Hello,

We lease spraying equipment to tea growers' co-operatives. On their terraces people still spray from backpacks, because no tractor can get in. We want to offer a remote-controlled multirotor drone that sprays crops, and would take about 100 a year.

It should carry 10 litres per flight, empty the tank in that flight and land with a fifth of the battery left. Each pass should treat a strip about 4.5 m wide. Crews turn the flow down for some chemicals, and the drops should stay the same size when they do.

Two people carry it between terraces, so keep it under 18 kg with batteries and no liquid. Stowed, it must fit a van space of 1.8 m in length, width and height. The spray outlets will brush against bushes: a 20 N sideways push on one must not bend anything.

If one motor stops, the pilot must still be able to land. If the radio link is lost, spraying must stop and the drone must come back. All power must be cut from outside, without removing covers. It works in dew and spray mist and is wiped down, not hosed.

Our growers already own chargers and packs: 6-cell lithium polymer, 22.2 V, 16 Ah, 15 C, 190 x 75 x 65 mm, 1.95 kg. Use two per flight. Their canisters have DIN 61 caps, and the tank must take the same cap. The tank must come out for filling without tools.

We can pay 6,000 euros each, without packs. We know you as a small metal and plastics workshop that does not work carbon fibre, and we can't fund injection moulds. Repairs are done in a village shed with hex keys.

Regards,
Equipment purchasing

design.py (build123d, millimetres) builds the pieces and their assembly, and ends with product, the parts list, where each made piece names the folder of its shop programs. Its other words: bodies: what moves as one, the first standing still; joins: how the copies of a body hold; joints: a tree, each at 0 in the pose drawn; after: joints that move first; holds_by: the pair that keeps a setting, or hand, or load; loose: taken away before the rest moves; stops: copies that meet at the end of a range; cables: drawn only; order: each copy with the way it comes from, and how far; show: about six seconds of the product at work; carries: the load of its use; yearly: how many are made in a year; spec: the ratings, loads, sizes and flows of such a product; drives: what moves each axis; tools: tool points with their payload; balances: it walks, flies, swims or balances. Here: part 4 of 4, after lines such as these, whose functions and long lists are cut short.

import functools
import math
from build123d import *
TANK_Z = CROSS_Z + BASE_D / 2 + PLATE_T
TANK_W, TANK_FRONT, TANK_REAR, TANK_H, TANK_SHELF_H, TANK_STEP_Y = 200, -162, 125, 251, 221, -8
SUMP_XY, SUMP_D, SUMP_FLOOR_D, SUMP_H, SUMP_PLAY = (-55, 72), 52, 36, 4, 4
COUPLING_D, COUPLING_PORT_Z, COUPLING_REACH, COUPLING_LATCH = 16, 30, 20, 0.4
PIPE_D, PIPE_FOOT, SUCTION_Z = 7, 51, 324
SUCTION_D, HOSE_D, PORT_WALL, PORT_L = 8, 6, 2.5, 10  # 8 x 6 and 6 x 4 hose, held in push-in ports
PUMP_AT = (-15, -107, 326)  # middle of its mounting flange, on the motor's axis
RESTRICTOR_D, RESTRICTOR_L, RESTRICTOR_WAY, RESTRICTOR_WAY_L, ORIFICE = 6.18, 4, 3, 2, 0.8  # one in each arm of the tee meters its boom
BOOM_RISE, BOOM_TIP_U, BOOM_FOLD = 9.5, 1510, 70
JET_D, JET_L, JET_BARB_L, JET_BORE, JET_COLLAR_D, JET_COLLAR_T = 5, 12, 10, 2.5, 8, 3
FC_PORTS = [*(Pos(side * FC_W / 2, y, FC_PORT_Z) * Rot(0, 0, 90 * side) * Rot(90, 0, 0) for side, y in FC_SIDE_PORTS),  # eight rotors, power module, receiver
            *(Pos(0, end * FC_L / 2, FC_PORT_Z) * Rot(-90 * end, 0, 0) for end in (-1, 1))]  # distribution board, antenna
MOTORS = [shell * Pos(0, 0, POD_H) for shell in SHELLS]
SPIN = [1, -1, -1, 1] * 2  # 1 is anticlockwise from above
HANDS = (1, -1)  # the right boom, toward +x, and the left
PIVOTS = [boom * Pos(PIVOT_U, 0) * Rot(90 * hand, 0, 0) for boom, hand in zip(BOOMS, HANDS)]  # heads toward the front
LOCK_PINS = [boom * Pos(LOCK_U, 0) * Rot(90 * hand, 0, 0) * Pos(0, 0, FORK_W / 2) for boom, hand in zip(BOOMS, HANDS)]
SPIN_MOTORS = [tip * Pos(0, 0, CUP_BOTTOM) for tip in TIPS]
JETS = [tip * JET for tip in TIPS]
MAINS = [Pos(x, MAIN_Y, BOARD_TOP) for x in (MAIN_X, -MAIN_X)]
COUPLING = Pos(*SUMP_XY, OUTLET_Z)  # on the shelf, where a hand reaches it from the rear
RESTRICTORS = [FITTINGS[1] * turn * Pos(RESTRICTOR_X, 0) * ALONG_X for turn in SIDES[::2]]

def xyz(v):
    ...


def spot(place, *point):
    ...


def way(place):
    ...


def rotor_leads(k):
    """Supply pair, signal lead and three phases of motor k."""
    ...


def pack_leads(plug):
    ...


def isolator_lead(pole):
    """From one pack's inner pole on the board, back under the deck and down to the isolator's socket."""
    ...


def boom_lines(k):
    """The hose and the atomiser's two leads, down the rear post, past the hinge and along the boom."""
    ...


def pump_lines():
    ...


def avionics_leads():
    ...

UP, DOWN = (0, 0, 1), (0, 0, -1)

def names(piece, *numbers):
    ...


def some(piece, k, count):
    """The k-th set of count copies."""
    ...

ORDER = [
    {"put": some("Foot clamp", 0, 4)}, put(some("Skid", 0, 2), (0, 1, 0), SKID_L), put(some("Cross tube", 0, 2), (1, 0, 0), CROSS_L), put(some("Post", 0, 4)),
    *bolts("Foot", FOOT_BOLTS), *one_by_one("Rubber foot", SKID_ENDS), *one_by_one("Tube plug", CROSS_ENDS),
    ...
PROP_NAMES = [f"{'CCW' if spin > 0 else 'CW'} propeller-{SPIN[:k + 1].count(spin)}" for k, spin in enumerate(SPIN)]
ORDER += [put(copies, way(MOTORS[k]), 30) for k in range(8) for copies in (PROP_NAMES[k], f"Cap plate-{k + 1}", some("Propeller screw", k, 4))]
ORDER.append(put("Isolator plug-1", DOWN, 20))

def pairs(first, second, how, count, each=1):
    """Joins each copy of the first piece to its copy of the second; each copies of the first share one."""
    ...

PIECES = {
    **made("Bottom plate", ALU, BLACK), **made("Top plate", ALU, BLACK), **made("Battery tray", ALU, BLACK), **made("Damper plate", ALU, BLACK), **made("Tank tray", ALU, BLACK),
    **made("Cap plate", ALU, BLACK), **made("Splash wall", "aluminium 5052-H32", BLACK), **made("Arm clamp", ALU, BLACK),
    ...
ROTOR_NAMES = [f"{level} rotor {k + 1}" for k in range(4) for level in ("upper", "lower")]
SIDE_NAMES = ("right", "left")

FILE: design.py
SOCKETS = {"Motor": 8, "Auxiliary": 3, "Avionics": 1, "Battery": 2, "Control": 1}
BOOM_SETS = {"Inner boom": 1, "Boom plug": 1, "Boom coupler": 1, "Outer boom": 1, "Hanger bolt": 1, "Hanger nut": 1, "Inner tie": 2, "Outer tie": 3,
             "Atomiser hanger": 1, "Atomiser plate": 1, "Cup screw": 2, "Atomiser motor": 1, "Atomiser screw": 2, "Atomiser plug": 1, "Jet insert": 1, "Feed jet": 1}
ROTOR_SETS = {"Motor shaft": 1, "Motor bell": 1, "Motor can": 1, "Magnet ring": 1, "Shim": 1, "Circlip": 1, "Bearing inner ring": 2, "Cap plate": 1, "Propeller screw": 4}


def at_work(turns, spraying):
    """Every rotor after so many turns; the discs and the pump after theirs."""
    return {**{name: 360 * turns * spin for name, spin in zip(ROTOR_NAMES, SPIN)}, "right disc": 720 * spraying, "left disc": -720 * spraying, "pump": 360 * spraying}


product = {
    "name": "Coaxial crop spraying drone",
    "yearly": 100,
    "pieces": PIECES,
    "bodies": {
        "frame": ["Bottom plate-1"],
        **{name: [PROP_NAMES[k], *(copy for piece, count in ROTOR_SETS.items() for copy in some(piece, k, count))] for k, name in enumerate(ROTOR_NAMES)},
        **{f"{side} boom": [copy for piece, count in BOOM_SETS.items() for copy in some(piece, k, count)] for k, side in enumerate(SIDE_NAMES)},
        **{f"{side} disc": [f"Atomiser disc-{k + 1}", f"Atomiser shaft-{k + 1}"] for k, side in enumerate(SIDE_NAMES)},
        **{f"{side} pin": [f"Lock pin-{k + 1}"] for k, side in enumerate(SIDE_NAMES)},
        "pump": ["Pump rotor-1"],
    },
    "joins": [
        *pairs("Motor can", "Motor bell", "glue", 8), *pairs("Motor shaft", "Motor bell", "press", 8), *pairs("Magnet ring", "Motor can", "glue", 8),
        *pairs("Stator core", "Motor base", "glue", 8), *pairs("Bearing outer ring", "Motor base", "press", 16, 2),
        *pairs("Bearing inner ring", "Motor shaft", "glue", 16, 2),  # a light retaining compound, once the shim has been tried dry
        *pairs("Circlip", "Motor shaft", "snap", 8), *pairs("Pod shell", "Arm tube", "clamp", 8, 2),
        *pairs("Arm clamp", "Arm tube", "clamp", 8, 2), *pairs("Clamp cap", "Arm tube", "clamp", 8, 2), *pairs("Rail tee", "Post", "clamp", 4),
        *pairs("Pod dowel", "Pod shell", "press", 8), *([f"Root dowel-{k + 1}", f"Arm clamp-{2 * k + 1}", "press"] for k in range(4)),
        *pairs("Stop pin", "Boom fork", "press", 2), *pairs("Mast pin", "Antenna mast", "press", 2, 2), *pairs("Restrictor", "Hose tee", "press", 2, 2),
        *pairs("Clinch nut", "Splash wall", "press", 4), *([nut, "Bottom plate-1", "press"] for nut in names("Clinch nut", *range(5, 13))), *([f"Clinch nut-{n + 13}", f"Splash wall-{n // 2 + 1}", "press"] for n in range(8)), *pairs("Standoff", "Bottom plate", "press", 5, 5),
        *([f"Rubber foot-{n}", f"Skid-{side}", "press"] for n, side in enumerate((1, 2, 2, 1), 1)), *pairs("Tube plug", "Cross tube", "press", 4, 2), *pairs("Arm bush", "Arm tube", "press", 8, 2),
        *([f"Plate grommet-{n}", f"{plate} plate-1", "snap"] for n, plate in enumerate(("Bottom", "Bottom", "Top", "Top"), 1)),
        *pairs("Damper", "Top plate", "snap", 4, 4), *pairs("Damper", "Damper plate", "snap", 4, 4),
        ["Filler neck-1", "Tank-1", "weld"], ["Tank outlet-1", "Tank-1", "weld"], ["Coupling body-1", "Coupling nipple-1", "snap"],
        ["Suction pipe-1", "Coupling nipple-1", "press"], ["Strainer-1", "Suction pipe-1", "press"], ["Tank-1", "Tank tray-1", "rests"],
        *pairs("Rivet mandrel", "Tray rivet", "press", 4),
        # bonded with epoxy in a jig, so that the bolts' play can't let the cage rock or the boom droop
        *([f"Foot clamp-{n}", tube, "glue"] for n, side in enumerate((1, 2, 2, 1), 1) for tube in (f"Post-{n}", f"Skid-{side}", f"Cross tube-{(n + 1) // 2}")),
        *([f"Rail tee-{n}", f"Side rail-{side}", "glue"] for n, side in enumerate((1, 2, 2, 1), 1)), *pairs("Boom fork", "Side rail", "glue", 2),
        *pairs("Boom plug", "Inner boom", "glue", 2), *pairs("Boom coupler", "Inner boom", "glue", 2), *pairs("Boom coupler", "Outer boom", "glue", 2),
        *pairs("Jet insert", "Atomiser hanger", "press", 2),  # set hot
        *pairs("Atomiser disc", "Atomiser shaft", "press", 2),
        ["Tank strap-1", "Tank-1", "tie"], *(["Tank strap-1", post, "tie"] for post in some("Post", 0, 4)), ["Hold-down strap-1", "Tank-1", "tie"], ["Hold-down strap-1", "Tank tray-1", "tie"],
        *([strap, held, "tie"] for strap in some("Pack strap", 0, 2) for held in (*some("Battery pack", 0, 2), "Battery tray-1")),
        *pairs("Inner tie", "Inner boom", "tie", 4, 2), *pairs("Outer tie", "Outer boom", "tie", 6, 3), *pairs("Post tie", "Post", "tie", 4, 2),
        ["Flight controller-1", "Damper plate-1", "glue"], *([unit, "Top plate-1", "glue"] for unit in ("Power module-1", "Receiver-1", "Antenna socket-1")),
        ["Antenna-1", "Antenna mast-1", "glue"], *pairs("Pack pad", "Battery tray", "glue", 2, 2), ["Pack pad-3", "Battery pack-1", "glue"],
        *(join for kind, count in SOCKETS.items() for join in pairs(f"{kind} socket", "Distribution board", "solder", count, count)),
        *(join for kind, count in {**SOCKETS, "Antenna": 1, "Isolator": 1}.items() for join in pairs(f"{kind} plug", f"{kind} socket", "press", count)),
        *pairs("Signal plug", "Flight controller", "press", len(FC_PORTS), len(FC_PORTS)), *pairs("Phase plug", "Speed controller", "press", 8), *pairs("Atomiser plug", "Atomiser motor", "press", 2),
    ],
    "joints": [
        *({"name": name, "type": "hinge", "on": "frame", "moves": name, "at": xyz(motor.position), "axis": list(UP)} for name, motor in zip(ROTOR_NAMES, MOTORS)),
        *({"name": f"{side} pin", "type": "slide", "on": "frame", "moves": f"{side} pin", "at": xyz(pin.position), "axis": xyz(way(pin)), "range": [0, 35], "loose": True}  # its balls hold it until the button is pressed
          for side, pin in zip(SIDE_NAMES, LOCK_PINS)),
        *({"name": f"{side} boom", "type": "hinge", "on": "frame", "moves": f"{side} boom", "at": xyz(pivot.position), "axis": [0, -hand, 0], "range": [0, BOOM_FOLD],
           "after": {f"{side} pin": 35}, "holds_by": "hand"}
          for side, pivot, hand in zip(SIDE_NAMES, PIVOTS, HANDS)),
        *({"name": f"{side} disc", "type": "hinge", "on": f"{side} boom", "moves": f"{side} disc", "at": xyz(motor.position), "axis": list(UP)} for side, motor in zip(SIDE_NAMES, SPIN_MOTORS)),
        {"name": "pump", "type": "hinge", "on": "frame", "moves": "pump", "at": list(PUMP_AT), "axis": [1, 0, 0]},
    ],
    "stops": [{"joint": f"{side} boom", "at": at, "between": [f"Inner boom-{k + 1}", f"{stop}-{k + 1}"]}
              for k, side in enumerate(SIDE_NAMES) for at, stop in ((0, "Boom fork"), (BOOM_FOLD, "Stop pin"))],
    "drives": [
        *({"joint": name, "by": [f"Stator core-{k + 1}", f"Magnet ring-{k + 1}"], "rated": 1.4, "peak": 2.4, "speed": 19500} for k, name in enumerate(ROTOR_NAMES)),  # 73 N each at the peak; hovering takes 1.2 N m
        *({"joint": f"{side} disc", "by": [f"Atomiser motor-{k + 1}", f"Atomiser shaft-{k + 1}"], "rated": 0.004, "peak": 0.01, "speed": 33000} for k, side in enumerate(SIDE_NAMES)),  # the liquid takes 0.003 N m
        {"joint": "pump", "by": ["Pump motor-1", "Pump rotor-1"], "rated": 0.06, "peak": 0.12, "speed": 18000},  # 0.86 L/min at 0.23 MPa through both restrictors
    ],
    "tools": [{"on": "Tank-1", "at": [0, (TANK_FRONT + TANK_REAR) / 2, TANK_Z + TANK_SHELF_H / 2], "payload_kg": 10}],
    "balances": True,
    "carries": [{"on": ["Tank tray-1"], "newtons": 220}],  # the full tank at full thrust
    "cables": [*(cable for k in range(8) for cable in rotor_leads(k)), *(cable for plug in MAINS for cable in pack_leads(plug)),
               isolator_lead(1), isolator_lead(-1), *boom_lines(0), *boom_lines(1), *pump_lines(), *avionics_leads()],
    "order": ORDER,
    "show": [{"move": at_work(2, 0), "seconds": 1.5}, {"move": at_work(14, 6), "seconds": 3.5, "steady": True}, {"move": at_work(16, 6), "seconds": 1}],
    "spec": {
        "grams": 13600,
        "volts": 44.4,
        "loads": [{"on": "Pod shell-1", "newtons": 124, "way": list(UP), "at": xyz(MOTORS[0].position)}],  # a coaxial pair's peak thrust
        "flows": [{"of": "water", "bar": 0, "in": [*SUMP_XY, PIPE_FOOT + 2], "out": xyz(spot(COUPLING, 0, 2 - COUPLING_REACH, COUPLING_PORT_Z)), "bore": 4},
                  *({"of": "water", "bar": 3.5, "in": xyz(spot(place, 0, 0, 1)), "out": xyz(spot(place, 0, 0, RESTRICTOR_L + PORT_L - 2)), "bore": ORIFICE} for place in RESTRICTORS),
                  *({"of": "water", "bar": 0, "in": xyz(spot(jet, 0, 0, JET_BARB_L)), "out": xyz(spot(jet, 0, 0, 1 - JET_L)), "bore": JET_BORE} for jet in JETS)],
    },
}
